Subject: Holding tank for liquid chocolate

Hello,

We equip small and mid-sized chocolate factories and need a heated mixing tank to stand between the refiner and the moulding line. We expect to sell 120 a year. The refiner empties 1,000 L at a time, about 1,270 kg, and the tank must take all of it.

It has to hold chocolate at 45 °C in a hall at 15 °C, and warm a full batch by 5 °C within three hours. Nothing may set or scorch on the heated side wall. Stirring should be slow, 20 to 27 rpm; our thickest recipes need about 300 N m at the stirrer shaft.

Staff draw off into tubs 300 mm high that stand on the floor. The way out must pass 25 mm lumps, must not set solid overnight, and must empty the tank without anyone climbing in. The draw-off valve should come off by hand for washing.

Chocolate is also poured in by hand, so the rim may be no higher than 1.75 m. A lid should lift with 60 N or less and stay where it is left, and the stirrer must not run with a lid open. Water ruins chocolate: what is splashed on top during cleaning must not run in.

Each tank gets a floor space of 1.75 by 1.75 m under a cable tray at 2.2 m, which open lids must clear. Empty, it may weigh 600 kg at most. Floors fall by up to 1 in 100.

On site there is a 400 V, 16 A five-pin socket, cold water at 4 bar on a G1/2 thread, and an open drain that takes a 20 mm hose. If the tank needs filling with water before use, that should take no more than half an hour.

Regards,
Purchasing

---

## What the batch and the site ask for

The batch weighs 12.5 kN. The stirrer needs 300 N m, but chocolate that has set can stall it, so the drive's stall torque, about 1,000 N m, is the strength case. The socket limits heating, the rim height sets the vessel's width, and 600 kg limits the sheet.

## Main choices

| Question | Chosen | Alternative and why it loses |
|---|---|---|
| Heat | Water jacket with immersion heaters | Heating mats: the outlet pipe and dished bottom would need their own, and a mat behind bare wall in a part-full tank has no chocolate to heat |
| Jacket pressure | Open overflow, 0.2 bar design | Closed at mains pressure: 4 bar puts about 460 kN on the floor (0.4 MPa × π × 607²) |
| Vessel bore | 1,148 mm | 1,000 mm: the same volume puts the rim at about 1.9 m |
| Stirrer | Gate with wall scrapers | Propeller: does not clean the wall |
| Lower shaft end | Pivot in the vessel | Hanging free: a stall on one blade, 1,740 N acting 586 mm below the reducer, bends the 35 mm drive shaft to about 240 MPa, above the yield of 304 |

## Vessel and jacket

The vessel is 1,084 mm deep. It holds about 1,083 L to the brim, less some 10 L for the gate, and 1,000 L stand about 72 mm below the mouth. The bottom slopes 6° to a central drain.

Both walls are 3 mm sheet, 30 mm apart. They cover about 8 m², so 5 mm sheet would add 127 kg to an estimated 512 kg and break the mass limit. Four webs tie the 6 mm floor to the 4 mm dish above the legs. Three hoops go round the vessel, and an outside riser pipe joins the bottom and top of the jacket.

The jacket holds about 310 L. A 4 mm throttle in the inlet passes about 0.29 L/s at 4 bar (12.6 mm² × 28 m/s × 0.82), which fills it in 18 minutes; 3 mm would take over 30. The overflow has a 17 mm bore and no valve. Its crest stands 1.27 m above the floor plate, so the static pressure is about 0.13 bar.

## Heat from a 16 A socket

Two 2.5 kW heaters sit on separate phases. Each draws 10.9 A; with about 3.4 A for the motor, a phase carries 14.3 A. With 3 kW heaters it would pass 16 A.

The bare outside loses about 2.3 kW (6.7 m² × 10 W/m²K × 35 K). The remaining 2.7 kW warms chocolate, water and steel, about 3,600 kJ/K, by 5 °C in 1.9 hours. Insulation would save much of that loss, but this tank has none.

## Gate and drive

A 1.5 kW motor with a 60:1 worm reducer gives 23.7 rpm and 420 N m. Six arms pitched at 45° lift and fold the batch and carry two upright blades with soft scrapers. The lips overlap the wall by 1.7 mm, so they bend and follow it.

At stall on one blade, the force at the wall is 1,000 / 0.574 = 1,740 N. Shared out by blade length, the middle arm takes about 45% of it and sees some 165 MPa at its hub. The bottom arm is 12 mm thick instead of 15 mm; it takes up to a third and sees about 180 MPa. The 35 mm drive shaft sees about 120 MPa in shear, against a yield of 0.58 × 210 = 122, and more at its keyway, so a stall can twist it for good. The control keeps the stirrer off until the jacket is above 35 °C, and the motor breaker trips on a stall, but a warm jacket can still hold a set batch. A torque limiter isn't in the model yet and must be added before release.

The reducer carries the gate. With the coupling bolts out, the gate sinks 6 mm onto its pivot, clear of the 3 mm register, and the drive can be lifted off. Below the reducer, a rubber slinger and weep holes lead leaked oil away above the shaft seal.

## Keeping water out and the lids light

The vessel's mouth stands 11 mm above the ring that closes the jacket. That ring is the floor of a gutter with four 10 mm drain holes. Bridge and lids overhang the mouth on a silicone seal, and each lid steps up over a kerb on the bridge.

The bridge plate alone would sag about 14 mm under 1,000 N of drive and gate. Its two edge beams, 58 mm deep, bring that below 1 mm and form the kerbs.

Each lid is 1.5 mm sheet, and its weight gives about 5.7 N m at its hinges. Two 4 N m torque hinges hold it. Lifting takes (5.7 + 8) / 0.287 = 48 N at the handle and less at the knobs. Torque hinges can be a fifth weak, and such a pair still holds 6.4 N m. A lid of 2 mm sheet would give 7.3 N m and could sink, part-open, onto someone's hands. The thinner sheet is springier: it bends by about 10 mm at the handle as it lifts. Hinges can also be a fifth strong: lifting then takes (5.7 + 9.6) / 0.287 = 53 N, and beside a hinge pad, 64 mm wide, the sheet sees at most 4,800 N mm / 24 mm³ = 200 MPa, just below its yield of 210. That sum leaves out the pad's weld and fatigue from daily lifting, so the pad's width has still to be worked out for them.

## Drawing off

The outlet tube runs from the dish through the jacket water. A sanitary ball valve is held by a clamp with a wing nut, and the spout is welded to it. The spout ends 356 mm above the floor. In a hall at 15 °C, chocolate in a bare valve would set overnight, so a soft heated sleeve in two halves is strapped round clamp, valve and spout. Its outside, about 0.09 m², loses at most 0.09 × 10 × 30 = 27 W. It gives 60 W, and its thermostat holds 45 °C.

The sleeve is splash-proof and double-insulated. It comes off by hand before the valve and hangs on its lead. The control breaker feeds it, on the phase without a water heater, so it stays warm as long as the main switch is on.

## Pieces and how they are made

At 120 a year, cutting, rolling, folding and welding suit the work; no piece needs a casting or moulding tool of its own.

| Pieces | Material | Process | What it asks of the shape |
|---|---|---|---|
| Shells | 304 | Laser cut, rolled | Two halves; small ports cut flat |
| Dish, floor | 304 | Spun | Rounded knuckles |
| Hoops, rim band, top ring | 304 | Rolled flat bar | Stock sections, holes drilled afterwards |
| Lids, hood, legs, box, door, bracket | 304 | Laser cut, folded | Inside radius of about one thickness |
| Bridge, beams, webs | 304 | Laser cut | Flat |
| Outlet, spout, overflow | 304 | Mandrel bent | Straight ends |
| Shafts, flanges, pedestal, nipple | 304 | Turned, drilled or milled | Thread reliefs; shafts under 1 m |
| Arms, blades | 304 | Sawn bar and angle; bottom arms laser cut | Room to weld |
| Scrapers | TPU, food grade | Sawn from extruded profile | One constant section |
| Pivot bush | Acetal, food grade | Turned | 0.4 mm clearance on the pin |
| Slinger, door gasket | NBR, foam | Laser cut | Flat |

Bought: gear motor, heaters, valves, heated valve sleeve, seals, hinges, lid switches, instruments, switchgear, feet and fasteners.

## Order of assembly

1. Weld outlet tube, pivot and vessel halves to the dish, and the hoops to the halves. Add the top ring with its rim band.
2. Weld in webs and floor while the sides are open, then close the jacket with the outer shells. Add legs, sockets, riser, bracket and box.
3. Fit the feet. Lower the complete gate onto its pivot and fit the mouth seal.
4. Build pedestal, seal, drive shaft and gear motor on the bridge, bolt it down, and draw up the gate with the coupling bolts.
5. Fit lids, instruments, heaters and valves, strap on the valve's sleeve, then fit switchgear, door and hood.

## Check against the brief

| Target | Verdict |
|---|---|
| 1,000 L batch | Met: about 1,073 L to the brim |
| Hold 45 °C; +5 °C in 3 h | To be tested; estimate 1.9 h |
| Nothing sets on the side wall | To be tested. The scrapers reach above the full level, but a wall more than 1.7 mm out of round opens a gap and calls for longer lips |
| 20–27 rpm, 300 N m | Met: 23.7 rpm, 420 N m |
| 25 mm lumps | Met: 30 mm under the pivot, 30.5 mm in the spout |
| Outlet does not set | Met by calculation: the tube lies in warm water, and the sleeve gives valve and spout 60 W against 27 W lost; to be tested overnight |
| Empties itself | Not shown for the thickest recipes: the dish slopes 6°, but a film stays on it. What stays must be measured; if it is too much, the gate needs a dish scraper |
| Valve off by hand | Met: strapped sleeve, then wing-nut clamp |
| 300 mm tubs | Met: 356 mm |
| Rim below 1.75 m | Met: 1,585 mm |
| Lid 60 N, stays put | 48 N by calculation, 53 N with a strong pair of hinges; even a weak pair holds the lid, with about 0.7 N m to spare, to be tested |
| No stirring with a lid open | Open: each lid has a safety switch, with manual reset, but both act on one motor contactor. If that welds shut, the stirrer runs on; it needs a second in series |
| Splashed water stays out | To be tested with a hose |
| 1.75 × 1.75 m | Met: about 1.67 × 1.64 m with the box door and the water valve open |
| 2.2 m, lids open | Met: about 1.96 m at the top of the swing |
| 600 kg empty | Estimate 512 kg, to be weighed |
| Floor fall 1 in 100 | Met: 11 mm across the feet; the M20 stems give about 30 mm |
| Socket, water, drain | Met: 14.3 A, G1/2, 20 mm tube |
| Filled in 30 min | Met by calculation: 18 min |
| 120 a year | Suited to the processes above; not costed |

Weak spots that remain:

- A lump that takes the whole stall load at one spot can take an arm past its yield, 210 MPa, even though the blade passes part of the load to the other arms. A set batch must be melted before stirring, but nothing checks that it is; the torque limiter has to let 300 N m through and slip before a single arm yields.
- The dish is not scraped; the bottom arms pass about 13 mm above it.
- Dish and floor at 0.2 bar rest on hand estimates of about 120 and 60 MPa, so the first jacket needs a pressure test.
- The scraper bolts sit in the chocolate and need care in cleaning.

design.py (build123d, millimetres) builds the pieces and their assembly, and ends with product, the parts list, where each made piece names the folder of its shop programs. Part 1 of 3:

FILE: design.py
"""Water-jacketed chocolate holding tank, 1000 L, with a gate agitator."""
from math import atan, cos, degrees, radians, sin, sqrt, tan

from build123d import *


# Jacket. A bearing is an angle round the tank, counter-clockwise from +x.
SHELL_R, WALL, SEAM = 610, 3, 160
FLOOR_Z, FLOOR_T, FLOOR_KNUCKLE, FLOOR_H = 352, 6, 14, 26
RIM_Z, BAND_H, BAND_T = 1585, 45, 6
RING_W, RING_T, DECK_Z = 30, 6, 1568  # the ring that closes the jacket is the floor of a gutter
SCUPPER_D, SCUPPER_BEARINGS = 10, (317, 0, 43, 100)  # they drain the gutter outward
JACKET_R = SHELL_R - WALL
RING_R, BAND_Z, SHELL_Z = JACKET_R - RING_W / 2, RIM_Z - BAND_H, FLOOR_Z + FLOOR_H
SHELL_H = BAND_Z - SHELL_Z
# Vessel: 1000 L stand 70 under its mouth, which rises above the gutter
VESSEL_R = JACKET_R - RING_W - WALL
DISH_Z, DISH_T, DISH_H, DISH_SLOPE, DISH_KNUCKLE, SUMP_R = 495, 4, 100, 6, 30, 30
MOUTH_Z, TRIM_T, TRIM_H = 1579, 2, 6  # a soft seal sits on its edge
VESSEL_H, COVER_Z = MOUTH_Z - DISH_Z - DISH_H, MOUTH_Z + TRIM_T
HOOP_H, HOOP_T, HOOP_ZS = 40, 6, (700, 1000, 1300)
WEB_T, WEB_IN, WEB_OUT = 6, 80, 520  # a web over each leg ties the floor to the dish
# Legs
LEG_R, LEG_Z, LEG_T, LEG_BEARINGS = 555, 50, 3, (45, 135, 225, 315)
SOLE_W, SOLE_D, SOLE_H, FOOT_M, FOOT_D, PAD_H = 60, 50, 20, 20, 82, 8
SOLE_RISE, FOOT_NUT_H = 5, 10  # lock nut, half sunk in the leg
LEG_TOP_W, LEG_TOP_D, LEG_H = 124, 100, FLOOR_Z - LEG_Z
LEG_W, LEG_D = SOLE_W + 2 * LEG_T, SOLE_D + 2 * LEG_T
LEG_LEAN = degrees(atan((LEG_TOP_D - LEG_D) / LEG_H))
# Ports
G14, G14_PITCH, G12, G12_PITCH, G114, G114_PITCH = 13.157, 1.337, 20.955, 1.814, 41.91, 2.309  # ISO 228 pipe threads G1/4, G1/2 and G1 1/4
PLAY = 0.4  # of a tube or socket in its cut hole
FRONT, OUTLET_Z, OUTLET_D, OUTLET_WALL, OUTLET_BEND, OUTLET_END = 270, 430, 35, 1.5, 55, 627
OUTLET_RISE = DISH_Z - OUTLET_Z - OUTLET_BEND
FERRULE_D, FERRULE_L, FERRULE_GAP = 50.5, 21.5, 1.6  # DIN 32676 clamp joint DN 32, for 35 mm tube
VALVE_IN, VALVE_OUT, VALVE_BORE, BALL_D = 72, 53, 32, 50
CLAMP_R = OUTLET_END + FERRULE_L + FERRULE_GAP / 2
VALVE_R = CLAMP_R + FERRULE_GAP / 2 + VALVE_IN
# Heated sleeve of the valve: places along the pipe are from the valve's stem
SLEEVE_W, SLEEVE_T, SLEEVE_ROOM, SLEEVE_IN, SLEEVE_CLAMP, SLEEVE_OUT = 110, 10, 71, 104, 58, 60
PIPE_D, PIPE_WALL, ELBOW_R, SPOUT_BEND, SPOUT_LEG = 33.7, 1.6, 25.4, 50, 24
LEFT, PIPE_TOP_Z, PIPE_LOW_Z, PIPE_HOLE, NECK_D, NECK_L, NECK_END = 180, 1557, 468, 24, 30, 28, 4
PIPE_R = JACKET_R + BAND_T + ELBOW_R
PIPE_L = PIPE_TOP_Z - PIPE_LOW_Z - 2 * ELBOW_R - NECK_L
COLLAR_T, OUTLET_COLLAR_D, PIPE_COLLAR_D = BAND_T - WALL, 56, 44
HEATER_Z, HEATER_BEARINGS, SOCKET_D, SOCKET_L, SOCKET_OUT = 423, (172.5, 187.5), 50, 28, 22
REAR, INLET_Z, SENSOR_BEARING, PROBE_Z, LEVEL_Z, DRAIN_R = 90, 400, 115, 450, 1480, 540
PORT_D, PORT_L, PORT_HOLE = 30, 28, 19  # G1/2 sockets for probe, level switch and drain
# The overflow is the jacket's only vent and is never shut. It passes the 0.3 L/s that the narrow inlet gives at 4 bar with 0.2 m of head
OVERFLOW_BEARING, OVERFLOW_R, OVERFLOW_D, OVERFLOW_WALL, OVERFLOW_RISE, OVERFLOW_BEND, OVERFLOW_TAIL = 65, 596, 20, 1.5, 30, 30, 50  # takes a 20 mm hose to an open drain
NIPPLE_D, NIPPLE_L, NIPPLE_THREAD, NIPPLE_RELIEF, NIPPLE_NECK, NIPPLE_SPIGOT = 28, 50, 16, 4, 18, 20
NIPPLE_BORE, NIPPLE_BORE_L, THROTTLE_D = 10, 42, 4
GAUGE_BEARING, GAUGE_SOCKET_D, GAUGE_SOCKET_L, GAUGE_HOLE, DIAL_Z = 198, 20, 20, 10, 53
BLEED_BEARING, BLEED_Z, BLEED_M = 193, 1558, 6
RISER_Z, RISER_HOLE = 1552.5, 18  # the side pipe opens under the ring too
FRONT_PORTS = [(FRONT, OUTLET_Z, OUTLET_D + PLAY), (LEFT, PIPE_LOW_Z, PIPE_HOLE), *[(b, HEATER_Z, SOCKET_D + PLAY) for b in HEATER_BEARINGS]]
REAR_PORTS = [(REAR, INLET_Z, NIPPLE_SPIGOT + PLAY), (SENSOR_BEARING, PROBE_Z, PORT_HOLE), (SENSOR_BEARING, LEVEL_Z, PORT_HOLE)]
BAND_PORTS = [(LEFT, RISER_Z, RISER_HOLE), *[(b, DECK_Z + SCUPPER_D / 2, SCUPPER_D) for b in SCUPPER_BEARINGS]]
RING_PORTS = [(GAUGE_BEARING, RING_R, GAUGE_HOLE), (OVERFLOW_BEARING, OVERFLOW_R, OVERFLOW_D - 2 * OVERFLOW_WALL)]
# Water valve
TAP_D = 20.955  # thread, major diameter
TAP_BORE = 15  # bore
TAP_L = 55  # length, end to end
TAP_DEEP = 13  # depth of the female thread
TAP_AF = 26  # hexagon, across flats
TAP_BALL = 21.0  # ball diameter
TAP_STEM = 8  # stem diameter
TAP_H = 44  # from the pipe's axis to the handle's top
TAP_REACH = 92  # from the stem's axis to the lever's end
# Torque hinges of the lids, and the safety hinge switch between them
HINGE_L = 60  # length along the pin
HINGE_W = 60  # width, open flat
HINGE_T = 7  # leaf thickness
HINGE_K = 16  # barrel diameter
HINGE_PIN = 8  # pin diameter
HINGE_HAND = 1  # 1 left: the fixed leaf at the left, seen from the front with the longer barrel at the bottom; -1 right
HINGE_SPLIT = 37.2  # length of the fixed leaf's barrel
HINGE_PX = 36  # screw pitch across the pin
HINGE_PY = 36  # screw pitch along the pin
HINGE_HOLE = 6.4  # screw hole
HINGE_SINK = 12.8  # countersink diameter
# Bridge and lids overhang the vessel's mouth. Each beam stands up as a kerb, and the lid steps up to lap over it
BRIDGE_T, BRIDGE_W, BRIDGE_R, BRIDGE_BEARINGS, POST_D = 6, 522, 604, (24, 156, 204, 336), 20
BEAM_L, BEAM_H, KERB_L, KERB_H = 1000, 45, 1080, 13
BRIDGE_Z, POST_H = COVER_Z + BRIDGE_T, COVER_Z - DECK_Z
LID_T, LID_R, LID_GAP, LID_STEP, LAP_L, LID_OPEN = 1.5, 583, 3, 14.5, 1020, 110
LID_Y, HINGE_XS, HINGE_Y, HINGE_Z = BRIDGE_W / 2 + BRIDGE_T + LID_GAP, (-250, 0, 250), 228, COVER_Z + LID_STEP + LID_T
HINGE_PAD_T, HINGE_BLOCK_T = 6, HINGE_Z - BRIDGE_Z
HINGE_HOLES = [x + side * HINGE_PY / 2 for x in HINGE_XS for side in (-1, 1)]
# Handle and knobs
HANDLE_X, HANDLE_Y, HANDLE_SPAN, HANDLE_SEAT, KNOB_XS, KNOB_Y = -75, -515, 96, 6, (0, 68), -555
# Agitator
PIN_Z, PIN_BASE_D, PIN_BASE_H, PIN_D, PIN_L, PIN_NOSE, RIB_T, RIB_R = DISH_Z + 30, 40, 27, 25, 47, 6, 6, 70
BUSH_D, BUSH_FIT, BUSH_L, BUSH_FLANGE_D, BUSH_FLANGE_T, BUSH_BORE, GATE_DROP = 35, 35.09, 36, 50, 4, 25.4, 6
SHAFT_Z, SHAFT_D, SHAFT_L, SPIGOT_D, SPIGOT_L, SHAFT_SOCKET = PIN_Z + PIN_BASE_H + GATE_DROP + BUSH_FLANGE_T, 60, 948, 40, 10, 44
HUB_D, HUB_L, HUB_AF, HUB_BORE, HUB_ZS = 90, 70, 72, 60.2, (610, 890, 1170, 1450)
ARM_W, ARM_T, BOTTOM_ARM_T, ARM_PITCH, ARM_R = 60, 15, 12, 45, 490  # for the drive's stall torque, 1000 N m, on one blade
ARM_L, ARMS = ARM_R - HUB_AF / 2, [(1, 0), (2, 1), (3, 0), (3, 1)]  # hub and side of each upper arm
BLADE_W, BLADE_T, BLADE_Z, BLADE_L, BLADE_SCREW_X, BLADE_PITCH = 60, 6, 585, 930, 35, 280
SCRAPER_T, SCRAPER_X, BAR_W, BAR_T = 8, 16, 25, 3
LIP_L, LIP_ANGLE, LIP_EDGE = 39, 35, 1.5  # the scraper's soft lip leads at this angle to the wall, which bends it back by 1.7
BLADE_SCREWS = [BLADE_L / 2 + k * BLADE_PITCH for k in (-1.5, -0.5, 0.5, 1.5)]
# Drive. With the coupling's bolts out, the gate sinks off the register onto its pivot; the same bolts draw it up again
COUPLING_D, COUPLING_T, COUPLING_BORE, COUPLING_PCD, REGISTER = 130, 15, 40.05, 100, 3
COUPLING_Z, BOLT_BEARINGS = SHAFT_Z + SHAFT_L, range(45, 360, 90)
PEDESTAL_D, PEDESTAL_H, PEDESTAL_T, WAIST_D, PEDESTAL_BORE, RECESS_D, RECESS_H = 160, 54, 12, 100, 48, 110.05, 4
JOURNAL_D, SEAL_D, SEAL_H, WELL_D, WELL_Z, SLINGER_D, SLINGER_T, SLINGER_GAP = 45, 62, 8, 80, 16, 74, 3, 4
WEEP_D, WEEP_Z, WEEP_DEEP, WEEP_BEARINGS = 16, 21, 14, range(0, 360, 90)  # oil from the slinger runs out here, onto the bridge
GEAR_SPIGOT, GEAR_PCD, GEAR_H, GEAR_OFFSET, GEAR_BORE, GEAR_HUB = 110, 130, 130, 90, 35, 5  # size 90 worm reducer
GEAR_Z, DRIVE_Z, DRIVE_SPIGOT_L = BRIDGE_Z + PEDESTAL_H, COUPLING_Z + COUPLING_T - REGISTER, COUPLING_T + REGISTER
DRIVE_NECK, DRIVE_LEAD, DRIVE_SEAT_L, DRIVE_SEAT_D, DRIVE_TAP = GEAR_Z - GEAR_HUB - DRIVE_Z, 4, 135, 34.98, 28
KEY_W, KEY_H, KEY_L, KEY_DEPTH, WASHER_D, WASHER_T = 10, 8, 100, 5, 48, 10  # DIN 6885 key
KEY_Z = DRIVE_NECK + 58
# Hood: it stands to the left of the middle, over the motor
HOOD_X, HOOD_L, HOOD_W, HOOD_H, HOOD_BEVEL, THIN = -27, 820, 380, 228, 38.5, 1.5  # an open lid leans on the bevel's lower edge
VENT_L, VENT_W, VENT_PITCH, VENT_RISE, VENT_TOP, VENT_ROWS, VENT_COUNT = 25, 10.5, 31, 12, 141, 11, 24
VENT_ROW = [(VENT_TOP - k * VENT_RISE, VENT_COUNT + k % 2) for k in range(VENT_ROWS)]
HOOD_SCREW_X, HOOD_SCREW_Z, NOTCH_W, NOTCH_H, CLEAT_W, CLEAT_T, CLEAT_L = 382, 13, 165, 35, 30, 5, 20  # screws and cleats
# Control box. Places on the door are from its middle; z points out of the door.
DOOR_AT, DOOR_W, DOOR_H, DOOR_D = (-756.5, -215, 1323), 195, 384, 18
BOX_W, BOX_H, BOX_D, BOX_GAP = DOOR_W - 4 * THIN, DOOR_H - 4 * THIN, 150, 5.7
BACK = -BOX_GAP - BOX_D
CONTROLLER_AT, MAIN_AT, LATCH_AT = (-35, 140), (35, 140), (52, -44)
LAMPS_AT, SELECTORS_AT = [(-35, 52), (35, 52)], [(-49, -95), (0, -95), (49, -95)]
DOOR_SCREW_X, DOOR_SCREW_Y, STIFFENER_L, STIFFENER_W, STIFFENER_T = 82, 175, 176, 14, 4  # stiffeners
DOOR_HINGE_X, DOOR_HINGE_Y, DOOR_HINGE_Z, DOOR_OPEN = -BOX_W / 2 - 5.1, 120, -DOOR_D - 4.7, 200
BRACKET_W, BRACKET_T, BRACKET_Y = 60, 3, -62
BOX_SIDE = DOOR_AT[0] + BOX_W / 2
RAIL_YS, RAIL_L, RAIL_SCREW_X, RAIL_TOP = (55, -80), 176, 80, BACK + THIN + 7.5  # EN 60715 rail
SLEEVE_GLAND, BOTTOM_GLANDS, BACK_GLANDS = (10, 100), [(35, 50), (70, 80)], [(-60, -160), (-20, -160), (20, -160), (60, -160), (20, 150), (-25, 150)]
GASKET_W, GASKET_T, KEEPER_W, KEEPER_T, KEEPER_L, TONGUE_Z = 7.5, 6, 20, 3, 30, -14
# Wiring. A lid switch's lead runs along the hood's foot, and a clip holds it off the hood's corner
CABLE_BEND, LEAD_D, LEAD_Y = 24, 6, HOOD_W / 2 + 5
CLIP_X, CLIP_Y, CLIP_R, CLIP_REACH, CLIP_W, CLIP_T, CLIP_STUD_L = HOOD_X - HOOD_L / 2, HOOD_W / 2 + 15, 5.3, 11.5, 12, 1.8, 12
LOCK_WASHERS = {5: (5.1, 9.2, 1.2), 8: (8.7, 13.5, 2), 10: (10.7, 16.6, 2), 12: (13, 19.5, 2)}  # bore, outside, thickness

UP, DOWN = (Align.CENTER, Align.CENTER, Align.MIN), (Align.CENTER, Align.CENTER, Align.MAX)
CUT = Mode.SUBTRACT


def radial(bearing, z, r=SHELL_R):
    """A place on the wall, with z pointing outward."""
    return Rot(0, 0, bearing) * Pos(r, 0, z) * Rot(0, 90, 0)


def polar(bearing, r=RING_R):
    return r * cos(radians(bearing)), r * sin(radians(bearing))


def turned(*outline):
    with BuildPart() as body:
        with BuildSketch(Plane.XZ):
            Polygon(*outline, align=None)
        revolve(axis=Axis.Z)
    return body.part


def ring(bore, d, length):
    with BuildPart() as body:
        Cylinder(d / 2, length, align=UP)
        Hole(bore / 2)
    return body.part


def hexagon(af, z, height):
    with BuildPart() as body:
        with BuildSketch(Plane.XY.offset(z)):
            RegularPolygon(af / 2, 6, major_radius=False)
        extrude(amount=height)
    return body.part


def bent(t, *outside):
    """Section of a folded sheet from its outside corners, counter-clockwise; the inside radius is t."""
    with BuildSketch() as section:
        with BuildLine():
            FilletPolyline(*outside, radius=2 * t)
            offset(amount=t, side=Side.LEFT)
        make_face()
    return section.sketch


def angle_bar(w, t, length):
    with BuildPart() as bar:
        with BuildSketch():
            Polygon((0, 0), (w, 0), (w, t), (t, t), (t, w), (0, w), align=None)
        extrude(amount=length)
    return bar.part


def bent_tube(d, wall, radius, down, along):
    """Comes down the z axis, turns toward +x and runs on along the x axis."""
    with BuildPart() as tube:
        with BuildLine(Plane.XZ):
            FilletPolyline((0, radius + down), (0, 0), (radius + along, 0), radius=radius)
        with BuildSketch(Plane.XY.offset(radius + down)):
            Circle(d / 2)
            Circle(d / 2 - wall, mode=CUT)
        sweep()
    return tube.part


def half_shell(r, height, start=0, ports=()):
    with BuildPart() as shell:
        with BuildSketch(Plane.XZ):
            with Locations((r + WALL / 2, height / 2)):
                Rectangle(WALL, height)
        revolve(axis=Axis.Z, revolution_arc=180)
        for bearing, z, d in ports:
            with Locations(radial(bearing - start, z - SHELL_Z)):
                Cylinder(d / 2, 20, mode=CUT)
    return shell.part


def tray(w, h, depth):
    """A folded pan with its outside on z = 0."""
    # The corner seams and reliefs are welded shut; they are drawn open, as folded
    with BuildPart() as pan:
        Box(w, h, depth, align=UP)
        fillet(pan.edges().group_by(Axis.Z)[0], 2 * THIN)
        with BuildPart(Plane.XY.offset(THIN), mode=CUT) as room:
            Box(w - 2 * THIN, h - 2 * THIN, depth, align=UP)
            fillet(room.edges().group_by(Axis.Z)[0], THIN)
        with GridLocations(w, h, 2, 2):
            Box(4 * THIN, 4 * THIN, 4 * THIN, mode=CUT)  # corner relief
            Box(2 * THIN + 0.4, 2 * THIN + 0.4, depth, align=UP, mode=CUT)
    return pan.part


# Jacket and vessel
def make_front_shell():
    return half_shell(JACKET_R, SHELL_H, SEAM, FRONT_PORTS)


def make_rear_shell():
    return half_shell(JACKET_R, SHELL_H, SEAM + 180, REAR_PORTS)


def make_inner_shell():
    return half_shell(VESSEL_R, VESSEL_H)


def make_floor():
    with BuildPart() as floor:
        Cylinder(SHELL_R, FLOOR_H, align=UP)
        fillet(floor.edges().group_by(Axis.Z)[0], FLOOR_KNUCKLE + FLOOR_T)
        offset(amount=-FLOOR_T, openings=floor.faces().sort_by(Axis.Z)[-1])
        with Locations(polar(REAR, DRAIN_R)):
            Hole(PORT_HOLE / 2)
    return floor.part


def dish_line():
    """The wetted face of the dish, from the drain to the seam."""
    with BuildLine() as line:
        rise = (VESSEL_R - SUMP_R) * tan(radians(DISH_SLOPE))
        FilletPolyline(((OUTLET_D + PLAY) / 2, 0), (SUMP_R, 0), (VESSEL_R, rise), (VESSEL_R, DISH_H), radius=DISH_KNUCKLE)
    return line.wire()


def make_dish():
    with BuildPart() as dish:
        with BuildSketch(Plane.XZ):
            make_face(dish_line().offset_2d(DISH_T, side=Side.RIGHT).edges())
        revolve(axis=Axis.Z)
    return dish.part


def make_floor_web():
    under_dish = lambda r: (r, DISH_Z - FLOOR_Z - FLOOR_T + (r - SUMP_R) * tan(radians(DISH_SLOPE)) - DISH_T / cos(radians(DISH_SLOPE)))
    with BuildPart() as web:
        with BuildSketch():
            Polygon((WEB_IN, 0), (WEB_OUT, 0), under_dish(WEB_OUT), under_dish(WEB_IN), align=None)
        extrude(amount=WEB_T / 2, both=True)
    return web.part


def make_hoop():
    # Hoops, top ring and rim band are each closed by a butt weld, drawn without it
    return ring(2 * (VESSEL_R + WALL), 2 * (VESSEL_R + WALL + HOOP_T), HOOP_H)


def make_top_ring():
    with BuildPart() as top:
        add(ring(2 * RING_R - RING_W, 2 * RING_R + RING_W, RING_T))
        for bearing, r, d in RING_PORTS:
            with Locations(polar(bearing, r)):
                Hole(d / 2)
    return top.part


def make_bridge_post():
    return ring(8, POST_D, POST_H)  # M8


def make_rim_band():
    with BuildPart() as band:
        add(ring(2 * JACKET_R, 2 * (JACKET_R + BAND_T), BAND_H))
        for bearing, z, d in [*BAND_PORTS, (BLEED_BEARING, BLEED_Z, BLEED_M)]:
            with Locations(radial(bearing, z - BAND_Z)):
                Cylinder(d / 2, 20, mode=CUT)
    return band.part


def make_leg():
    """A tapered channel, its web outward on +x."""
    with BuildPart() as leg:
        for inset, mode in ((0, Mode.ADD), (LEG_T, CUT)):
            low, high = LEG_W / 2 - inset, LEG_TOP_W / 2 - inset
            with BuildPart(mode=mode) as taper:
                with BuildSketch(Plane.YZ.offset(LEG_D / 2 - inset)):
                    Polygon((-low, 0), (low, 0), (high, LEG_H), (-high, LEG_H), align=None)
                extrude(amount=-2 * LEG_TOP_D)
                fillet(taper.edges().group_by(Axis.X)[-1].group_by(Axis.Z)[1], 2 * LEG_T - inset)
        split(bisect_by=Plane(Pos(-LEG_D / 2, 0, 0) * Rot(0, 90 - LEG_LEAN, 0)))
    return leg.part


def make_leg_back():
    low, high, length = SOLE_W / 2 - 0.1, LEG_TOP_W / 2 - LEG_T - 0.2, LEG_H / cos(radians(LEG_LEAN)) - 0.5
    with BuildPart() as back:
        with BuildSketch():
            Polygon((0, low), (-length, high), (-length, -high), (0, -low), align=None)
        extrude(amount=LEG_T)
    return back.part


def make_sole():
    with BuildPart() as sole:
        with BuildSketch():
            RectangleRounded(SOLE_D, SOLE_W, LEG_T)
        extrude(amount=SOLE_H)
        Hole(FOOT_M / 2)
    return sole.part


# Pipework
def make_outlet_tube():
    return bent_tube(OUTLET_D, OUTLET_WALL, OUTLET_BEND, OUTLET_RISE, OUTLET_END - OUTLET_BEND)


def make_spout():
    return bent_tube(PIPE_D, PIPE_WALL, SPOUT_BEND, SPOUT_LEG, SPOUT_LEG)

def make_overflow():
    """A swan neck over the rim: the jacket fills to its ring before it runs."""
    with BuildPart() as tube:
        with BuildLine(Plane.XZ):
            Line((0, 0), (0, OVERFLOW_RISE))
            RadiusArc((0, OVERFLOW_RISE), (2 * OVERFLOW_BEND, OVERFLOW_RISE), OVERFLOW_BEND)
            Line((2 * OVERFLOW_BEND, OVERFLOW_RISE), (2 * OVERFLOW_BEND, OVERFLOW_RISE - OVERFLOW_TAIL))
        with BuildSketch():
            Circle(OVERFLOW_D / 2)
            Circle(OVERFLOW_D / 2 - OVERFLOW_WALL, mode=CUT)
        sweep()
    return tube.part


def make_outlet_collar():
    return ring(OUTLET_D + PLAY, OUTLET_COLLAR_D, COLLAR_T)


def make_pipe_collar():
    return ring(PIPE_HOLE, PIPE_COLLAR_D, COLLAR_T)


def make_side_pipe():
    return ring(PIPE_D - 2 * PIPE_WALL, PIPE_D, PIPE_L)


def make_pipe_neck():
    with BuildPart() as neck:
        Cylinder(NECK_D / 2, NECK_L, align=UP)
        with Locations((0, 0, 0), (0, 0, NECK_L - NECK_END)):
            Cylinder(PIPE_D / 2, NECK_END, align=UP)
        Hole(PIPE_HOLE / 2)
    return neck.part

def make_heater_socket():
    with BuildPart() as socket:
        add(ring(G114, SOCKET_D, SOCKET_L))  # G1 1/4 right through
        chamfer(socket.edges().filter_by(GeomType.CIRCLE).group_by(SortBy.RADIUS)[-1].sort_by(Axis.Z)[-1], 0.5)
    return socket.part


def make_port_socket():
    return ring(G12, PORT_D, PORT_L)  # G1/2 right through


def make_gauge_socket():
    return ring(G14, GAUGE_SOCKET_D, GAUGE_SOCKET_L)  # G1/4 right through


def make_nipple():
    shoulder = NIPPLE_L - NIPPLE_THREAD - NIPPLE_RELIEF
    with BuildPart() as nipple:
        add(turned((0, -WALL), (NIPPLE_SPIGOT / 2, -WALL), (NIPPLE_SPIGOT / 2, 0), (NIPPLE_D / 2, 0), (NIPPLE_D / 2, shoulder), (NIPPLE_NECK / 2, shoulder),
                   (NIPPLE_NECK / 2, shoulder + NIPPLE_RELIEF), (G12 / 2, shoulder + NIPPLE_RELIEF), (G12 / 2, NIPPLE_L - 1.5), (G12 / 2 - 1.5, NIPPLE_L), (0, NIPPLE_L)))  # spigot, body, relief, G1/2
        with Locations((0, 0, NIPPLE_L)):
            CounterBoreHole(THROTTLE_D / 2, NIPPLE_BORE / 2, NIPPLE_BORE_L)
    return nipple.part


# Agitator
def make_pivot_pin():
    with BuildPart() as pin:
        Cylinder(PIN_BASE_D / 2, PIN_BASE_H, align=UP)
        Cylinder(PIN_D / 2, PIN_BASE_H + PIN_L, align=UP)
        fillet(pin.edges().group_by(Axis.Z)[-1], PIN_NOSE)
    return pin.part


def make_pivot_rib():
    low, high, toe = PIN_Z - DISH_Z + 3, PIN_Z - DISH_Z + PIN_BASE_H - 6, RIB_R - 30
    foot = [(r, (r - SUMP_R) * tan(radians(DISH_SLOPE))) for r in (toe, RIB_R)]
    with BuildPart() as rib:
        with BuildSketch():
            Polygon((PIN_BASE_D / 2, high), (PIN_BASE_D / 2, low), (PIN_BASE_D / 2 + 6, low), *foot, (PIN_BASE_D / 2 + 12, high), align=None)
        extrude(amount=RIB_T / 2, both=True)
    return rib.part


def make_bush():
    with BuildPart() as bush:
        Cylinder(BUSH_FLANGE_D / 2, BUSH_FLANGE_T, align=DOWN)
        Cylinder(BUSH_FIT / 2, BUSH_L, align=UP)  # pressed into the shaft; if it creeps, the pin's shoulder keeps it in
        chamfer(bush.edges().group_by(Axis.Z)[-1], 1)
        Hole(BUSH_BORE / 2)
    return bush.part


def make_agitator_shaft():
    with BuildPart() as shaft:
        Cylinder(SHAFT_D / 2, SHAFT_L, align=UP)
        Cylinder(SPIGOT_D / 2, SHAFT_L + SPIGOT_L, align=UP)
        chamfer(shaft.edges().group_by(Axis.Z)[-1], 1.5)
        Cylinder(BUSH_D / 2, SHAFT_SOCKET, align=UP, mode=CUT)
    return shaft.part


def make_hub():
    with BuildPart() as hub:
        add(ring(HUB_BORE, HUB_D, HUB_L))
        chamfer(hub.edges().filter_by(GeomType.CIRCLE), 0.5)
        Box(HUB_AF, HUB_D, HUB_L, align=UP, mode=Mode.INTERSECT)
    return hub.part


def make_arm():
    with BuildPart() as arm:
        Box(ARM_L, ARM_W, ARM_T, align=(Align.MIN, Align.CENTER, Align.CENTER))
    return arm.part


def make_bottom_arm():
    """Its lower edge follows the dish and clears the pivot."""
    with BuildPart() as arm:
        with BuildSketch():
            Polygon((0, ARM_W / 2), (0, -ARM_W / 2), (15, -ARM_W / 2), (75, -120), (ARM_L, -70), (ARM_L, ARM_W / 2), align=None)
        extrude(amount=BOTTOM_ARM_T / 2, both=True)
    return arm.part


def blade_screws(y=0):
    return [Pos(BLADE_SCREW_X, y, z) * Rot(90, 0, 0) for z in BLADE_SCREWS]


def make_wall_blade():
    with BuildPart() as blade:
        add(angle_bar(BLADE_W, BLADE_T, BLADE_L))
        with Locations(*blade_screws()):
            Hole(4.5, 2 * BLADE_T)
    return blade.part


def scraper_section():
    along, across = sin(radians(LIP_ANGLE)), cos(radians(LIP_ANGLE))
    x, y = BLADE_W + LIP_L * along, -LIP_L * across
    return [(SCRAPER_X, 0), (SCRAPER_X, -SCRAPER_T), (BLADE_W - 1, -SCRAPER_T), (x - LIP_EDGE * across, y - LIP_EDGE * along), (x, y), (BLADE_W, 0)]


def make_scraper():
    with BuildPart() as scraper:
        with BuildSketch():
            Polygon(*scraper_section(), align=None)
        extrude(amount=BLADE_L)
        with Locations(*blade_screws()):
            Hole(4.5, 2 * SCRAPER_T)
    return scraper.part


def make_clamp_bar():
    with BuildPart() as bar:
        with BuildSketch():
            RectangleRounded(BAR_W, BLADE_L, 3)
            with GridLocations(0, BLADE_PITCH, 1, len(BLADE_SCREWS)):
                Circle(4.5, mode=CUT)
        extrude(amount=BAR_T)
    return bar.part


# Drive
def flange(hole):
    with BuildPart() as disc:
        add(ring(COUPLING_BORE, COUPLING_D, COUPLING_T))
        chamfer(disc.edges().filter_by(GeomType.CIRCLE), 0.5)
        with Locations(*[polar(b, COUPLING_PCD / 2) for b in BOLT_BEARINGS]):
            Hole(hole / 2)
    return disc.part


def make_coupling():
    return flange(12)  # M12


def make_drive_flange():
    return flange(13)


def make_drive_shaft():
    with BuildPart() as shaft:
        add(turned((0, 0), (SPIGOT_D / 2, 0), (SPIGOT_D / 2, DRIVE_SPIGOT_L), (JOURNAL_D / 2, DRIVE_SPIGOT_L), (JOURNAL_D / 2, DRIVE_NECK - DRIVE_LEAD),
                   (JOURNAL_D / 2 - 1.5, DRIVE_NECK), (0, DRIVE_NECK)))  # spigot, ground journal, lead-in for the seal
        Cylinder(DRIVE_SEAT_D / 2, DRIVE_NECK + DRIVE_SEAT_L, align=UP)
        chamfer(shaft.edges().group_by(Axis.Z)[0] + shaft.edges().group_by(Axis.Z)[-1], 1)
        with Locations((0, 0, DRIVE_NECK + DRIVE_SEAT_L)):
            Cylinder(6, DRIVE_TAP, align=DOWN, mode=CUT)  # M12
            Cylinder(5.1, DRIVE_TAP + 6, align=DOWN, mode=CUT)
        with BuildSketch(Plane.YZ.offset(GEAR_BORE / 2 - KEY_DEPTH)):
            with Locations((0, KEY_Z)):
                SlotOverall(KEY_L, KEY_W, rotation=90)
        extrude(amount=KEY_H, mode=CUT)
    return shaft.part


def make_end_washer():
    return ring(13, WASHER_D, WASHER_T)


def make_pedestal():
    """A lantern: its well drains below the top of the seal."""
    with BuildPart() as pedestal:
        Cylinder(WAIST_D / 2, PEDESTAL_H, align=UP)
        with Locations((0, 0, PEDESTAL_H)):
            Cylinder(PEDESTAL_D / 2, PEDESTAL_T, align=DOWN)
            Cylinder(RECESS_D / 2, RECESS_H, align=DOWN, mode=CUT)
            Cylinder(WELL_D / 2, PEDESTAL_H - WELL_Z, align=DOWN, mode=CUT)
        with Locations((0, 0, WELL_Z)):
            Cylinder(SEAL_D / 2, SEAL_H, align=DOWN, mode=CUT)
        chamfer(pedestal.edges(Select.LAST).filter_by(GeomType.CIRCLE).group_by(Axis.Z)[-1], 1)  # leads the seal in
        chamfer(pedestal.edges().filter_by(GeomType.CIRCLE).group_by(SortBy.RADIUS)[-1], 1)
        Hole(PEDESTAL_BORE / 2)
        with Locations(*[polar(b, GEAR_PCD / 2) for b in BOLT_BEARINGS]):
            Hole(5.5)
        with Locations(*[radial(b, WEEP_Z, WAIST_D / 2) for b in WEEP_BEARINGS]):
            add(turned((0, 0), (WEEP_D / 2, 0), (WEEP_D / 2, -WEEP_DEEP), (0, -WEEP_DEEP - 0.3 * WEEP_D)), mode=CUT)  # drilled
    return pedestal.part


def make_slinger():
    return ring(JOURNAL_D - 1, SLINGER_D, SLINGER_T)  # stretched onto the journal


def make_bridge_beam():
    with BuildPart() as beam:
        with BuildSketch():
            Rectangle(BEAM_L, BEAM_H, align=(Align.CENTER, Align.MAX))
            Rectangle(KERB_L, KERB_H, align=(Align.CENTER, Align.MIN))
        extrude(amount=BRIDGE_T)
    return beam.part


def make_bridge():
    with BuildPart() as bridge:
        with BuildSketch():
            Circle(BRIDGE_R)
            Rectangle(2 * BRIDGE_R, BRIDGE_W, mode=Mode.INTERSECT)
            with Locations(Rot(0, 0, GAUGE_BEARING) * Pos(RING_R + 20, 0)):
                SlotCenterToCenter(40, GAUGE_SOCKET_D + 4, mode=CUT)
        extrude(amount=-BRIDGE_T)
        Hole(PEDESTAL_BORE / 2)
        with Locations(*map(polar, BRIDGE_BEARINGS)):
            Hole(5)
    return bridge.part


def make_lid():
    y, low, high = -LID_Y - LID_T / 2, LID_T / 2, LID_STEP + LID_T / 2
    with BuildPart() as lid:
        with BuildSketch():
            Circle(LID_R)
            split(bisect_by=Plane.XZ.offset(LID_Y + 2 * LID_T))
        extrude(amount=LID_T)
        with BuildSketch(Plane.YZ):
            with BuildLine():
                FilletPolyline((y - 5, low), (y, low), (y, high), (-HINGE_Y - LID_GAP, high), radius=1.5 * LID_T)
            trace(line_width=LID_T)
        extrude(amount=LAP_L / 2, both=True)
        with Locations(*[(x, -HINGE_Y - HINGE_PX / 2) for x in HINGE_HOLES]):
            Hole(3.3)
    return lid.part


def make_hinge_pad(t=HINGE_PAD_T):
    with BuildPart() as pad:
        with BuildSketch():
            RectangleRounded(64, 20, 3)
            with GridLocations(HINGE_PY, 0, 2, 1):
                Circle(3, mode=CUT)  # M6
        extrude(amount=t)
    return pad.part


def make_hinge_block():
    return make_hinge_pad(HINGE_BLOCK_T)


def hood_corners(inset=0):
    y, z, bevel = HOOD_W / 2 - inset, HOOD_H - inset, HOOD_BEVEL - inset * (2 - sqrt(2))
    return [(y, 0), (y, z - bevel), (y - bevel, z), (bevel - y, z), (-y, z - bevel), (-y, 0)]


def vent():
    """An oval of four arcs."""
    a, b, end = VENT_L / 2, VENT_W / 2, 3.5
    side = ((a - end) ** 2 + b * b - end * end) / (2 * (b - end))
    x, y = side * (a - end) / (side - end), b - side + side * (side - b) / (side - end)
    with BuildSketch() as oval:
        with BuildLine():
            for s in (1, -1):
                ThreePointArc((s * x, s * y), (0, s * b), (-s * x, s * y))
                ThreePointArc((s * x, -y), (s * a, 0), (s * x, y))
        make_face()
    return oval.sketch


def make_hood():
    with BuildPart() as hood:
        with BuildSketch(Plane.YZ):
            add(bent(THIN, *hood_corners()))
        extrude(amount=HOOD_L / 2, both=True)
        with BuildSketch(Plane.XZ):
            with Locations(*[((k - (count - 1) / 2) * VENT_PITCH, z) for z, count in VENT_ROW for k in range(count)]):
                add(vent())
        extrude(amount=HOOD_W, mode=CUT)
        with Locations(*[Pos(x, 0, HOOD_SCREW_Z) * Rot(90, 0, 0) for x in (-HOOD_SCREW_X, HOOD_SCREW_X)]):
            Hole(3.25, HOOD_W)
    return hood.part


def make_hood_end():
    with BuildPart() as end:
        with BuildSketch() as plate:
            Polygon(*hood_corners(THIN), align=None)
            fillet(plate.vertices().filter_by(lambda v: v.Y > 0), THIN)
            RectangleRounded(NOTCH_W, 2 * NOTCH_H, 4, mode=CUT)  # cooling air and cable
        extrude(amount=THIN)
    return end.part


def make_cleat():
    with BuildPart() as cleat:
        add(angle_bar(CLEAT_W, CLEAT_T, CLEAT_L))
        with Locations(Pos(0, HOOD_SCREW_Z, CLEAT_L / 2) * Rot(0, 90, 0)):
            Hole(2.5, 2 * CLEAT_T)  # M5
    return cleat.part


# Control box
def make_box():
    with BuildPart() as box:
        add(tray(BOX_W, BOX_H, BOX_D))
        with Locations(*[(x, y) for x in (-RAIL_SCREW_X, RAIL_SCREW_X) for y in RAIL_YS]):
            Hole(2.75, 2 * THIN)
        with Locations(*BACK_GLANDS, *[Pos(x, -BOX_H / 2, z) * Rot(90, 0, 0) for x, z in [*BOTTOM_GLANDS, SLEEVE_GLAND]]):
            Hole(10.2, 2 * THIN)  # M20 glands
    return box.part


def make_door():
    with BuildPart() as door:
        add(tray(DOOR_W, DOOR_H, DOOR_D), rotation=(0, 180, 0))
        with BuildSketch():
            with Locations(CONTROLLER_AT):
                Rectangle(45.3, 45.3)  # IEC 61554 cut-out for a 48 x 48 instrument
            with Locations(MAIN_AT, *LAMPS_AT):
                Circle(11.15)
            with Locations(*SELECTORS_AT):
                Circle(9.65)
            with Locations(LATCH_AT):
                Circle(8.15)
            with GridLocations(2 * DOOR_SCREW_X, 2 * DOOR_SCREW_Y, 2, 2):
                Circle(2.25)
        extrude(amount=-THIN, mode=CUT)
    return door.part


def make_stiffener():
    with BuildPart() as bar:
        with BuildSketch():
            RectangleRounded(STIFFENER_L, STIFFENER_W, 2)
            with GridLocations(2 * DOOR_SCREW_X, 0, 2, 1):
                Circle(2, mode=CUT)  # M4
        extrude(amount=STIFFENER_T)
    return bar.part


def make_door_gasket():
    w, h = DOOR_W - 2 * THIN - 0.4, DOOR_H - 2 * THIN - 0.4
    with BuildPart() as gasket:
        with BuildSketch():
            RectangleRounded(w, h, 1)
            RectangleRounded(w - 2 * GASKET_W, h - 2 * GASKET_W, 1, mode=CUT)
        extrude(amount=GASKET_T)
    return gasket.part


def make_keeper():
    return angle_bar(KEEPER_W, KEEPER_T, KEEPER_L)


def make_bracket():
    """A channel: the web lies on the box, and each flange reaches the shell."""
    front = BRACKET_Y - BRACKET_W
    reach = [-BOX_SIDE - sqrt(SHELL_R ** 2 - (y + BRACKET_T) ** 2) for y in (BRACKET_Y - BRACKET_T, front)]
    with BuildPart() as bracket:
        with BuildSketch():
            add(bent(BRACKET_T, (reach[0], 0), (0, 0), (0, -BRACKET_W), (reach[1], -BRACKET_W)))
        extrude(amount=BOX_H / 2, both=True)
    return bracket.part


# Bought: fasteners
def make_bolt(d, length):
    af, head = {6: (10, 4), 8: (13, 5.3), 10: (16, 6.4), 12: (18, 7.5)}[d]
    with BuildPart() as bolt:
        add(hexagon(af, 0, head))
        Cylinder(d / 2, length, align=DOWN)
    return bolt.part


def make_screw(d, length):
    dome, head, key = {4: (7.6, 2.2, 2.5), 5: (9.5, 2.75, 3), 6: (10.5, 3.3, 4)}[d]
    with BuildPart() as screw:
        Cylinder(dome / 2, head, align=UP)
        fillet(screw.edges().group_by(Axis.Z)[-1], 0.8 * head)
        Cylinder(d / 2, length, align=DOWN)
        add(hexagon(key, 0.4 * head, head), mode=CUT)
    return screw.part


def make_hinge_screw():
    with BuildPart() as screw:
        add(turned((0, 0), (6.72, 0), (3, -3.72), (3, -16), (0, -16)))
        add(hexagon(4, -2.2, 2.2), mode=CUT)
    return screw.part


def make_lock_washer(d):
    return ring(*LOCK_WASHERS[d])


def make_nut(d, af, height):
    with BuildPart() as nut:
        add(hexagon(af, 0, height))
        Hole(d / 2)
    return nut.part


def make_stud(d, collar, length):
    return turned((0, 0), (collar / 2, 0), (collar / 2, 1), (d / 2, 1), (d / 2, length), (0, length))


def make_drain_plug():
    with BuildPart() as plug:
        Cylinder(13, 4, align=UP)
        Cylinder(G12 / 2, 14, align=DOWN)
        add(hexagon(10, -3.5, 7.5), mode=CUT)
    return plug.part


def make_lug():
    with BuildPart() as lug:
        Cylinder(5, 1, align=UP)
        with Locations((10, 0)):
            Box(12, 5, 1, align=UP)
        Hole(2.65)
    return lug.part


def make_key():
    with BuildPart() as key:
        with BuildSketch():
            SlotOverall(KEY_L, KEY_W)
        extrude(amount=KEY_H)
    return key.part


# Bought: mechanical units
def make_foot():
    r, top = FOOT_D / 2, LEG_Z + 45
    return turned((0, PAD_H), (r, PAD_H), (r, 15), (r - 2, 17), (20, 23), (14, 31), (FOOT_M / 2, 31), (FOOT_M / 2, top), (0, top))


def make_foot_pad():
    return turned((0, 0), (FOOT_D / 2 - 3, 0), (FOOT_D / 2 - 1, 2), (FOOT_D / 2 - 1, PAD_H), (0, PAD_H))


def make_gear_motor():
    with BuildPart() as unit:
        with BuildSketch():
            RectangleRounded(206, 206, 40)
        extrude(amount=GEAR_H)
        Cylinder(GEAR_SPIGOT / 2, 3.5, align=DOWN)
        worm = Plane.ZY.shift_origin((0, GEAR_OFFSET, GEAR_H / 2))  # its z points to -x
        with Locations(worm):
            add(turned((0, -110), (45, -110), (45, 116), (70, 116), (70, 177), (77, 177), (77, 343), (87, 343), (87, 405), (79, 413), (0, 413)))  # worm housing, frame 90L motor, cowl
            with Locations((0, 0, 260)):
                with PolarLocations(80, 24):
                    Box(14, 3, 166)  # fins
            with Locations((0, -100, 238)):
                Box(98, 68, 98)  # terminal box
        Hole(25.2)
        with PolarLocations(GEAR_PCD / 2, 4, 45):
            Cylinder(5, 20, align=UP, mode=CUT)  # M10
    return unit.part


def make_hollow_shaft():
    with BuildPart() as shaft:
        add(ring(GEAR_BORE, 50, GEAR_H + 2 * GEAR_HUB))
        Box(GEAR_BORE / 2 + 3.3, KEY_W, 2 * GEAR_H, align=(Align.MIN, Align.CENTER, Align.MIN), mode=CUT)
    return shaft.part


def make_shaft_seal():
    r, out = JOURNAL_D / 2, SEAL_D / 2
    return turned((r + 1.8, 0), (out, 0), (out, SEAL_H), (out - 2.3, SEAL_H), (out - 2.3, 2.2), (r + 2.4, 2.2), (r + 2.8, 7.6), (r + 1.8, 7.6), (r, 5.8), (r + 1.6, 2.2))

def make_mouth_seal():
    """Its legs grip the wall, and the covers squeeze its back."""
    a, b, top = VESSEL_R + 0.2, VESSEL_R + WALL - 0.2, TRIM_T + 0.4
    return turned((a, 0), (a, -TRIM_H), (a - TRIM_T, -TRIM_H), (a - TRIM_T, top), (b + TRIM_T, top), (b + TRIM_T, -TRIM_H), (b, -TRIM_H), (b, 0))


def make_elbow():
    with BuildPart() as elbow:
        with BuildSketch():
            Circle(PIPE_D / 2)
            Circle(PIPE_D / 2 - PIPE_WALL, mode=CUT)
        revolve(axis=Axis((ELBOW_R, 0, 0), (0, 1, 0)), revolution_arc=90)
    return elbow.part


FERRULE_LIP = [(FERRULE_D / 2, 0), (FERRULE_D / 2, 2.85), (OUTLET_D / 2, 2.85 + (FERRULE_D - OUTLET_D) / 2 * tan(radians(20)))]


def make_ferrule():
    return turned((OUTLET_D / 2 - OUTLET_WALL, 0), *FERRULE_LIP, (OUTLET_D / 2, FERRULE_L), (OUTLET_D / 2 - OUTLET_WALL, FERRULE_L))


def make_clamp(lower):
    groove = [(r, z + FERRULE_GAP / 2) for r, z in FERRULE_LIP[1:]]
    with BuildPart() as clamp:
        add(turned(*groove, (OUTLET_D / 2, 8.5), (33, 7), (33, -7), (OUTLET_D / 2, -8.5), *[(r, -z) for r, z in groove[::-1]]))
        Hole(OUTLET_D / 2 + 2)
        with Locations((0, 37), (0, -37)):
            Box(18, 14, 13)  # hinge and closing lugs
        with Locations(Pos(0, -38, 0) * Rot(0, 90, 0)):
            Cylinder(6, 22, align=UP)
            with Locations((0, 0, 22)):
                Box(22, 4, 12)  # wing nut
        split(bisect_by=Plane.YZ, keep=Keep.TOP if lower else Keep.BOTTOM)
    return clamp.part

def make_valve_body():
    with BuildPart() as body:
        with Locations(Rot(-90, 0, 0)):
            add(turned((0, VALVE_IN), *[(r, VALVE_IN - z) for r, z in FERRULE_LIP], (OUTLET_D / 2, 56), (30, 42), (30, -42), (27, -45), (PIPE_D / 2, -48), (PIPE_D / 2, -VALVE_OUT), (0, -VALVE_OUT)))
            with Locations((0, 0, 28), (0, 0, -28)):
                Cylinder(35, 10)  # end flanges
                with PolarLocations(37, 4, 45):
                    Cylinder(8, 10)
            with PolarLocations(37, 4, 45):
                Cylinder(3, 80)  # tie bolts
                add(hexagon(10, -38, 5))
                add(hexagon(10, 33, 5))
        Cylinder(13, 40, align=UP)
        with BuildSketch(Plane.XY.offset(38)):
            RectangleRounded(36, 36, 8)
        extrude(amount=10)
        with Locations(Rot(90, 0, 0)):
            Cylinder(VALVE_BORE / 2, 2 * VALVE_IN, align=DOWN, mode=CUT)
            Cylinder(PIPE_D / 2 - PIPE_WALL, 2 * VALVE_OUT, align=UP, mode=CUT)
        Sphere(BALL_D / 2 + 0.1, mode=CUT)
        Cylinder(6.1, 50, align=UP, mode=CUT)
    return body.part


def make_valve_lever():
    """Ball, stem and lever, shut."""
    with BuildPart() as lever:
        Sphere(BALL_D / 2)
        Cylinder(6, 60, align=UP)
        with Locations((0, 0, 48.3)):
            Cylinder(11, 30, align=UP)
        with Locations(Pos(0, 0, 69) * Rot(0, -90, 0)):
            Cylinder(8, 92, align=UP)
        with Locations((-92, 0, 69)):
            Sphere(9.5)
        Cylinder(VALVE_BORE / 2, BALL_D + 2, rotation=(0, 90, 0), mode=CUT)
    return lever.part


def make_sleeve(right):
    """Half of the heated sleeve round clamp, valve and spout."""
    # It is soft, and drawn plain
    bore = PIPE_D + PLAY
    nose = bent_tube(bore + 2 * SLEEVE_T, SLEEVE_T, SPOUT_BEND, SPOUT_LEG - 8, SPOUT_LEG)
    with BuildPart() as sleeve:
        for w, h, low, mode in ((SLEEVE_W, SLEEVE_ROOM + 2 * SLEEVE_T, -SLEEVE_OUT, Mode.ADD), (SLEEVE_ROOM, SLEEVE_ROOM, SLEEVE_T - SLEEVE_OUT, CUT),
                                (SLEEVE_W - 2 * SLEEVE_T, SLEEVE_ROOM, SLEEVE_CLAMP, CUT)):
            with BuildSketch(Plane.XZ.offset(-SLEEVE_IN)):
                RectangleRounded(w, h, 8)
            extrude(amount=SLEEVE_IN - low, mode=mode)
        Box(36, 37, 60, align=UP, mode=CUT)  # grips the plate under the lever
        with Locations(Rot(90, 0, 0)):
            Cylinder(bore / 2 + 1, 2 * SLEEVE_OUT, align=UP, mode=CUT)
        with Locations(Pos(0, -VALVE_OUT - SPOUT_LEG - SPOUT_BEND, 0) * Rot(0, 0, 90) * Rot(180, 0, 0)):
            add(nose)
        split(bisect_by=Plane.YZ, keep=Keep.TOP if right else Keep.BOTTOM)
    return sleeve.part


def make_tap_body():
    with BuildPart() as body:
        with Locations(Rotation(0, 90, 0)):
            Cylinder(TAP_BALL / 2 + 2.5, TAP_L - 2 * TAP_DEEP - 1)
        chamfer(body.edges().filter_by(GeomType.CIRCLE), 1.5)
        for side in (-1, 1):
            with BuildSketch(Plane.YZ.offset(side * TAP_L / 2)):
                RegularPolygon(TAP_AF / 2, 6, major_radius=False)
            extrude(amount=-side * (TAP_DEEP + 1))
        Cylinder(TAP_STEM / 2 + 3.5, 0.66 * TAP_H, align=(Align.CENTER, Align.CENTER, Align.MIN))  # the stem's neck
        with Locations(Rotation(0, 90, 0)):
            Cylinder(TAP_BORE / 2, TAP_L, mode=Mode.SUBTRACT)
        with Locations(*[Location((side * (TAP_L - TAP_DEEP) / 2, 0, 0), (0, 90, 0)) for side in (-1, 1)]):
            Cylinder(TAP_D / 2, TAP_DEEP, mode=Mode.SUBTRACT)
        Sphere(TAP_BALL / 2 + 0.15, mode=Mode.SUBTRACT)
        Cylinder(TAP_STEM / 2 + 0.1, TAP_H, align=(Align.CENTER, Align.CENTER, Align.MIN), mode=Mode.SUBTRACT)
    return body.part


def make_tap_handle():
    low, thick, wide = 0.66 * TAP_H + 0.3, 0.05 * TAP_H + 0.5, 1.6 * TAP_STEM + 3
    with BuildPart() as handle:
        Sphere(TAP_BALL / 2)
        Cylinder(TAP_STEM / 2, low + 2 * thick + 2, align=(Align.CENTER, Align.CENTER, Align.MIN))
        with Locations(Rotation(0, 90, 0)):
            Cylinder(TAP_BORE / 2, TAP_L, mode=Mode.SUBTRACT)
        with BuildSketch(Plane.XZ):  # the lever from the side: a cranked strip
            with BuildLine():
                lever = Polyline((-wide / 2, low + thick / 2), (wide * 0.7, low + thick / 2), (wide * 0.7 + 0.3 * TAP_H, TAP_H - thick), (TAP_REACH - 1, TAP_H - thick))
            trace(lever, thick)
        extrude(amount=wide / 2, both=True)
        with BuildSketch(Plane.YZ.offset(wide * 0.7 + 0.36 * TAP_H)):  # the plastic sleeve
            with Locations((0, TAP_H - thick)):
                RectangleRounded(wide + 3, 2 * thick, 0.9 * thick)
        extrude(amount=TAP_REACH - wide * 0.7 - 0.36 * TAP_H)
        with BuildSketch(Plane.XY.offset(low + thick)):  # the nut
            RegularPolygon(0.8 * TAP_STEM, 6, major_radius=False)
        extrude(amount=0.55 * TAP_STEM)
    return handle.part


def make_lid_knob():
    with BuildPart() as knob:
        add(turned((4, 0), (13, 0), (13, 23), (17, 25), (17, 30), (15, 32), (0, 32), (0, 18), (3, 18), (3, 1.5), (4, 1.5)))  # M6
        with Locations((0, 0, 4)):
            with PolarLocations(18, 6):
                Cylinder(5.5, 30, align=UP, mode=CUT)  # finger grips
    return knob.part


def make_handle():
    with BuildPart() as handle:
        with Locations(Pos(0, 0, 26.5) * Rot(0, 90, 0)):
            Cylinder(4, HANDLE_SPAN)
        with Locations((-HANDLE_SPAN / 2, 0, 32), (HANDLE_SPAN / 2, 0, 32)):
            Cylinder(11, 32, align=DOWN)
            CounterBoreHole(4, 8.5, 32 - HANDLE_SEAT)
    return handle.part


def hinge_helper(side, low, high):
    """A leaf whose barrel reaches from low to high along the pin."""
    inner = HINGE_K / 2 + 0.3
    with BuildPart() as leaf:
        with Locations((side * (HINGE_W / 2 + inner) / 2, 0, HINGE_T / 2)):
            Box(HINGE_W / 2 - inner, HINGE_L, HINGE_T)
        fillet(leaf.edges().filter_by(Axis.Z).sort_by(lambda e: side * e.center().X)[-2:], 3)
        chamfer(leaf.faces().sort_by(Axis.Z)[-1].edges().sort_by(lambda e: side * e.center().X)[1:], 0.6)
        with Locations((side * (inner + 0.1) / 2, (low + high) / 2, HINGE_T / 2)):
            Box(inner + 0.1, high - low, HINGE_T)
        with Locations(Location((0, (low + high) / 2, HINGE_K / 2), (90, 0, 0))):
            Cylinder(HINGE_K / 2, high - low)
            Cylinder(HINGE_PIN / 2 + 0.02, high - low, mode=Mode.SUBTRACT)
        with Locations((side * HINGE_PX / 2, -HINGE_PY / 2, HINGE_T), (side * HINGE_PX / 2, HINGE_PY / 2, HINGE_T)):
            CounterSinkHole(HINGE_HOLE / 2, HINGE_SINK / 2, counter_sink_angle=90)
    return leaf.part


def make_hinge_fixed_leaf():
    return hinge_helper(-HINGE_HAND, -HINGE_L / 2, HINGE_SPLIT - HINGE_L / 2)


def make_hinge_moving_leaf():
    return hinge_helper(HINGE_HAND, HINGE_SPLIT - HINGE_L / 2 + 0.2, HINGE_L / 2)


def make_hinge_pin():
    with BuildPart() as pin:
        with Locations(Location((0, 0, HINGE_K / 2), (90, 0, 0))):
            Cylinder(HINGE_PIN / 2, HINGE_L - 1)  # held in the fixed leaf; the moving one rubs on it
    return pin.part


def make_lid_switch():
    """The fixed leaf of the safety hinge, with its pin and its cable entry."""
    with BuildPart() as switch:
        add([make_hinge_fixed_leaf(), make_hinge_pin()])
        with Locations(Pos(0, -HINGE_L / 2, HINGE_K / 2) * Rot(90, 0, 0)):
            Cylinder(5, 20)
    return switch.part


def make_door_hinge(upper):
    if upper:
        return turned((3.1, 0), (5, 0), (5, 21), (2, 25), (0, 25), (0, 19), (3.1, 19))
    return turned((0, -25), (2, -25), (5, -21), (5, 0), (3, 0), (3, 18), (0, 18))


def make_latch():
    with BuildPart() as latch:
        with BuildSketch():
            with Locations((0, 20)):
                SlotOverall(68, 19, rotation=90)
        extrude(amount=4)
        with Locations((0, 45, 4)):
            Cylinder(4, 2, mode=CUT)  # release button
        Cylinder(8, -TONGUE_Z - 0.2, align=DOWN)
        Hole(4.1)
    return latch.part


def make_latch_handle():
    with BuildPart() as handle:
        with Locations((0, 0, 4.2)):
            Cylinder(7, 6, align=UP)
            with Locations((0, 18)):
                Box(9, 36, 5, align=UP)
            Cylinder(4, 8.2 - TONGUE_Z, align=DOWN)
        with Locations((0, 0, 10.2)):
            Box(2, 7, 6, mode=CUT)  # keyhole
    return handle.part


def make_tongue():
    with BuildPart() as tongue:
        with BuildSketch():
            with Locations((11, 0)):
                SlotOverall(42, 20)
        extrude(amount=-4)
        chamfer(tongue.edges().group_by(Axis.Z)[-1], 6, 3, reference=tongue.faces().sort_by(Axis.Z)[-1])  # ramp that draws the door in
        Hole(4)
    return tongue.part


# Bought: heaters, instruments and switchgear
def make_heater():
    with BuildPart() as heater:
        add(hexagon(55, 0, 11))
        Cylinder(G114 / 2, 18, align=DOWN)
        Cylinder(G114 / 2, 21, align=UP)  # the same thread takes the cap
        with BuildLine(Plane.XZ):
            FilletPolyline((-12, -18), (-12, -420), (12, -420), (12, -18), radius=11)
        with BuildSketch(Plane.XY.offset(-18)):
            with Locations((-12, 0)):
                Circle(5.5)
        sweep()
    return heater.part


def make_heater_cap():
    return turned((0, 45), (G114 / 2, 45), (G114 / 2, 11), (27, 11), (27, 51), (24, 54), (13, 54), (13, 63), (9, 67), (0, 67))


def make_gauge():
    with BuildPart() as gauge:
        add(turned((0, -120), (3, -120), (3, -12), (G14 / 2, -12), (G14 / 2, 0), (7, 0), (7, 15), (0, 15)))
        add(hexagon(19, 0, 7))
        with Locations(Pos(0, 0, DIAL_Z) * Rot(90, 0, 0)):
            add(turned((0, -16), (39, -16), (42, -13), (42, 16), (38.5, 16), (38.5, 12), (0, 12)))
    return gauge.part


def make_gauge_face():
    with BuildPart() as face:
        Cylinder(38.5, 2, align=UP)
        with Locations((0, 5, 2)):
            Box(38, 20, 2, mode=CUT)
        with Locations((-17, -22, 2), (17, -22, 2)):
            Cylinder(4.5, 1.5, align=UP)  # keys
    return face.part


def make_display(w, h):
    with BuildPart() as display:
        Box(w, h, 0.6, align=UP)
    return display.part


def make_sensor(stem):
    with BuildPart() as sensor:
        add(turned((0, -stem), (4, -stem), (4, -14), (G12 / 2, -14), (G12 / 2, 0), (8, 0), (8, 30), (0, 30)))
        add(hexagon(24, 0, 8))
    return sensor.part
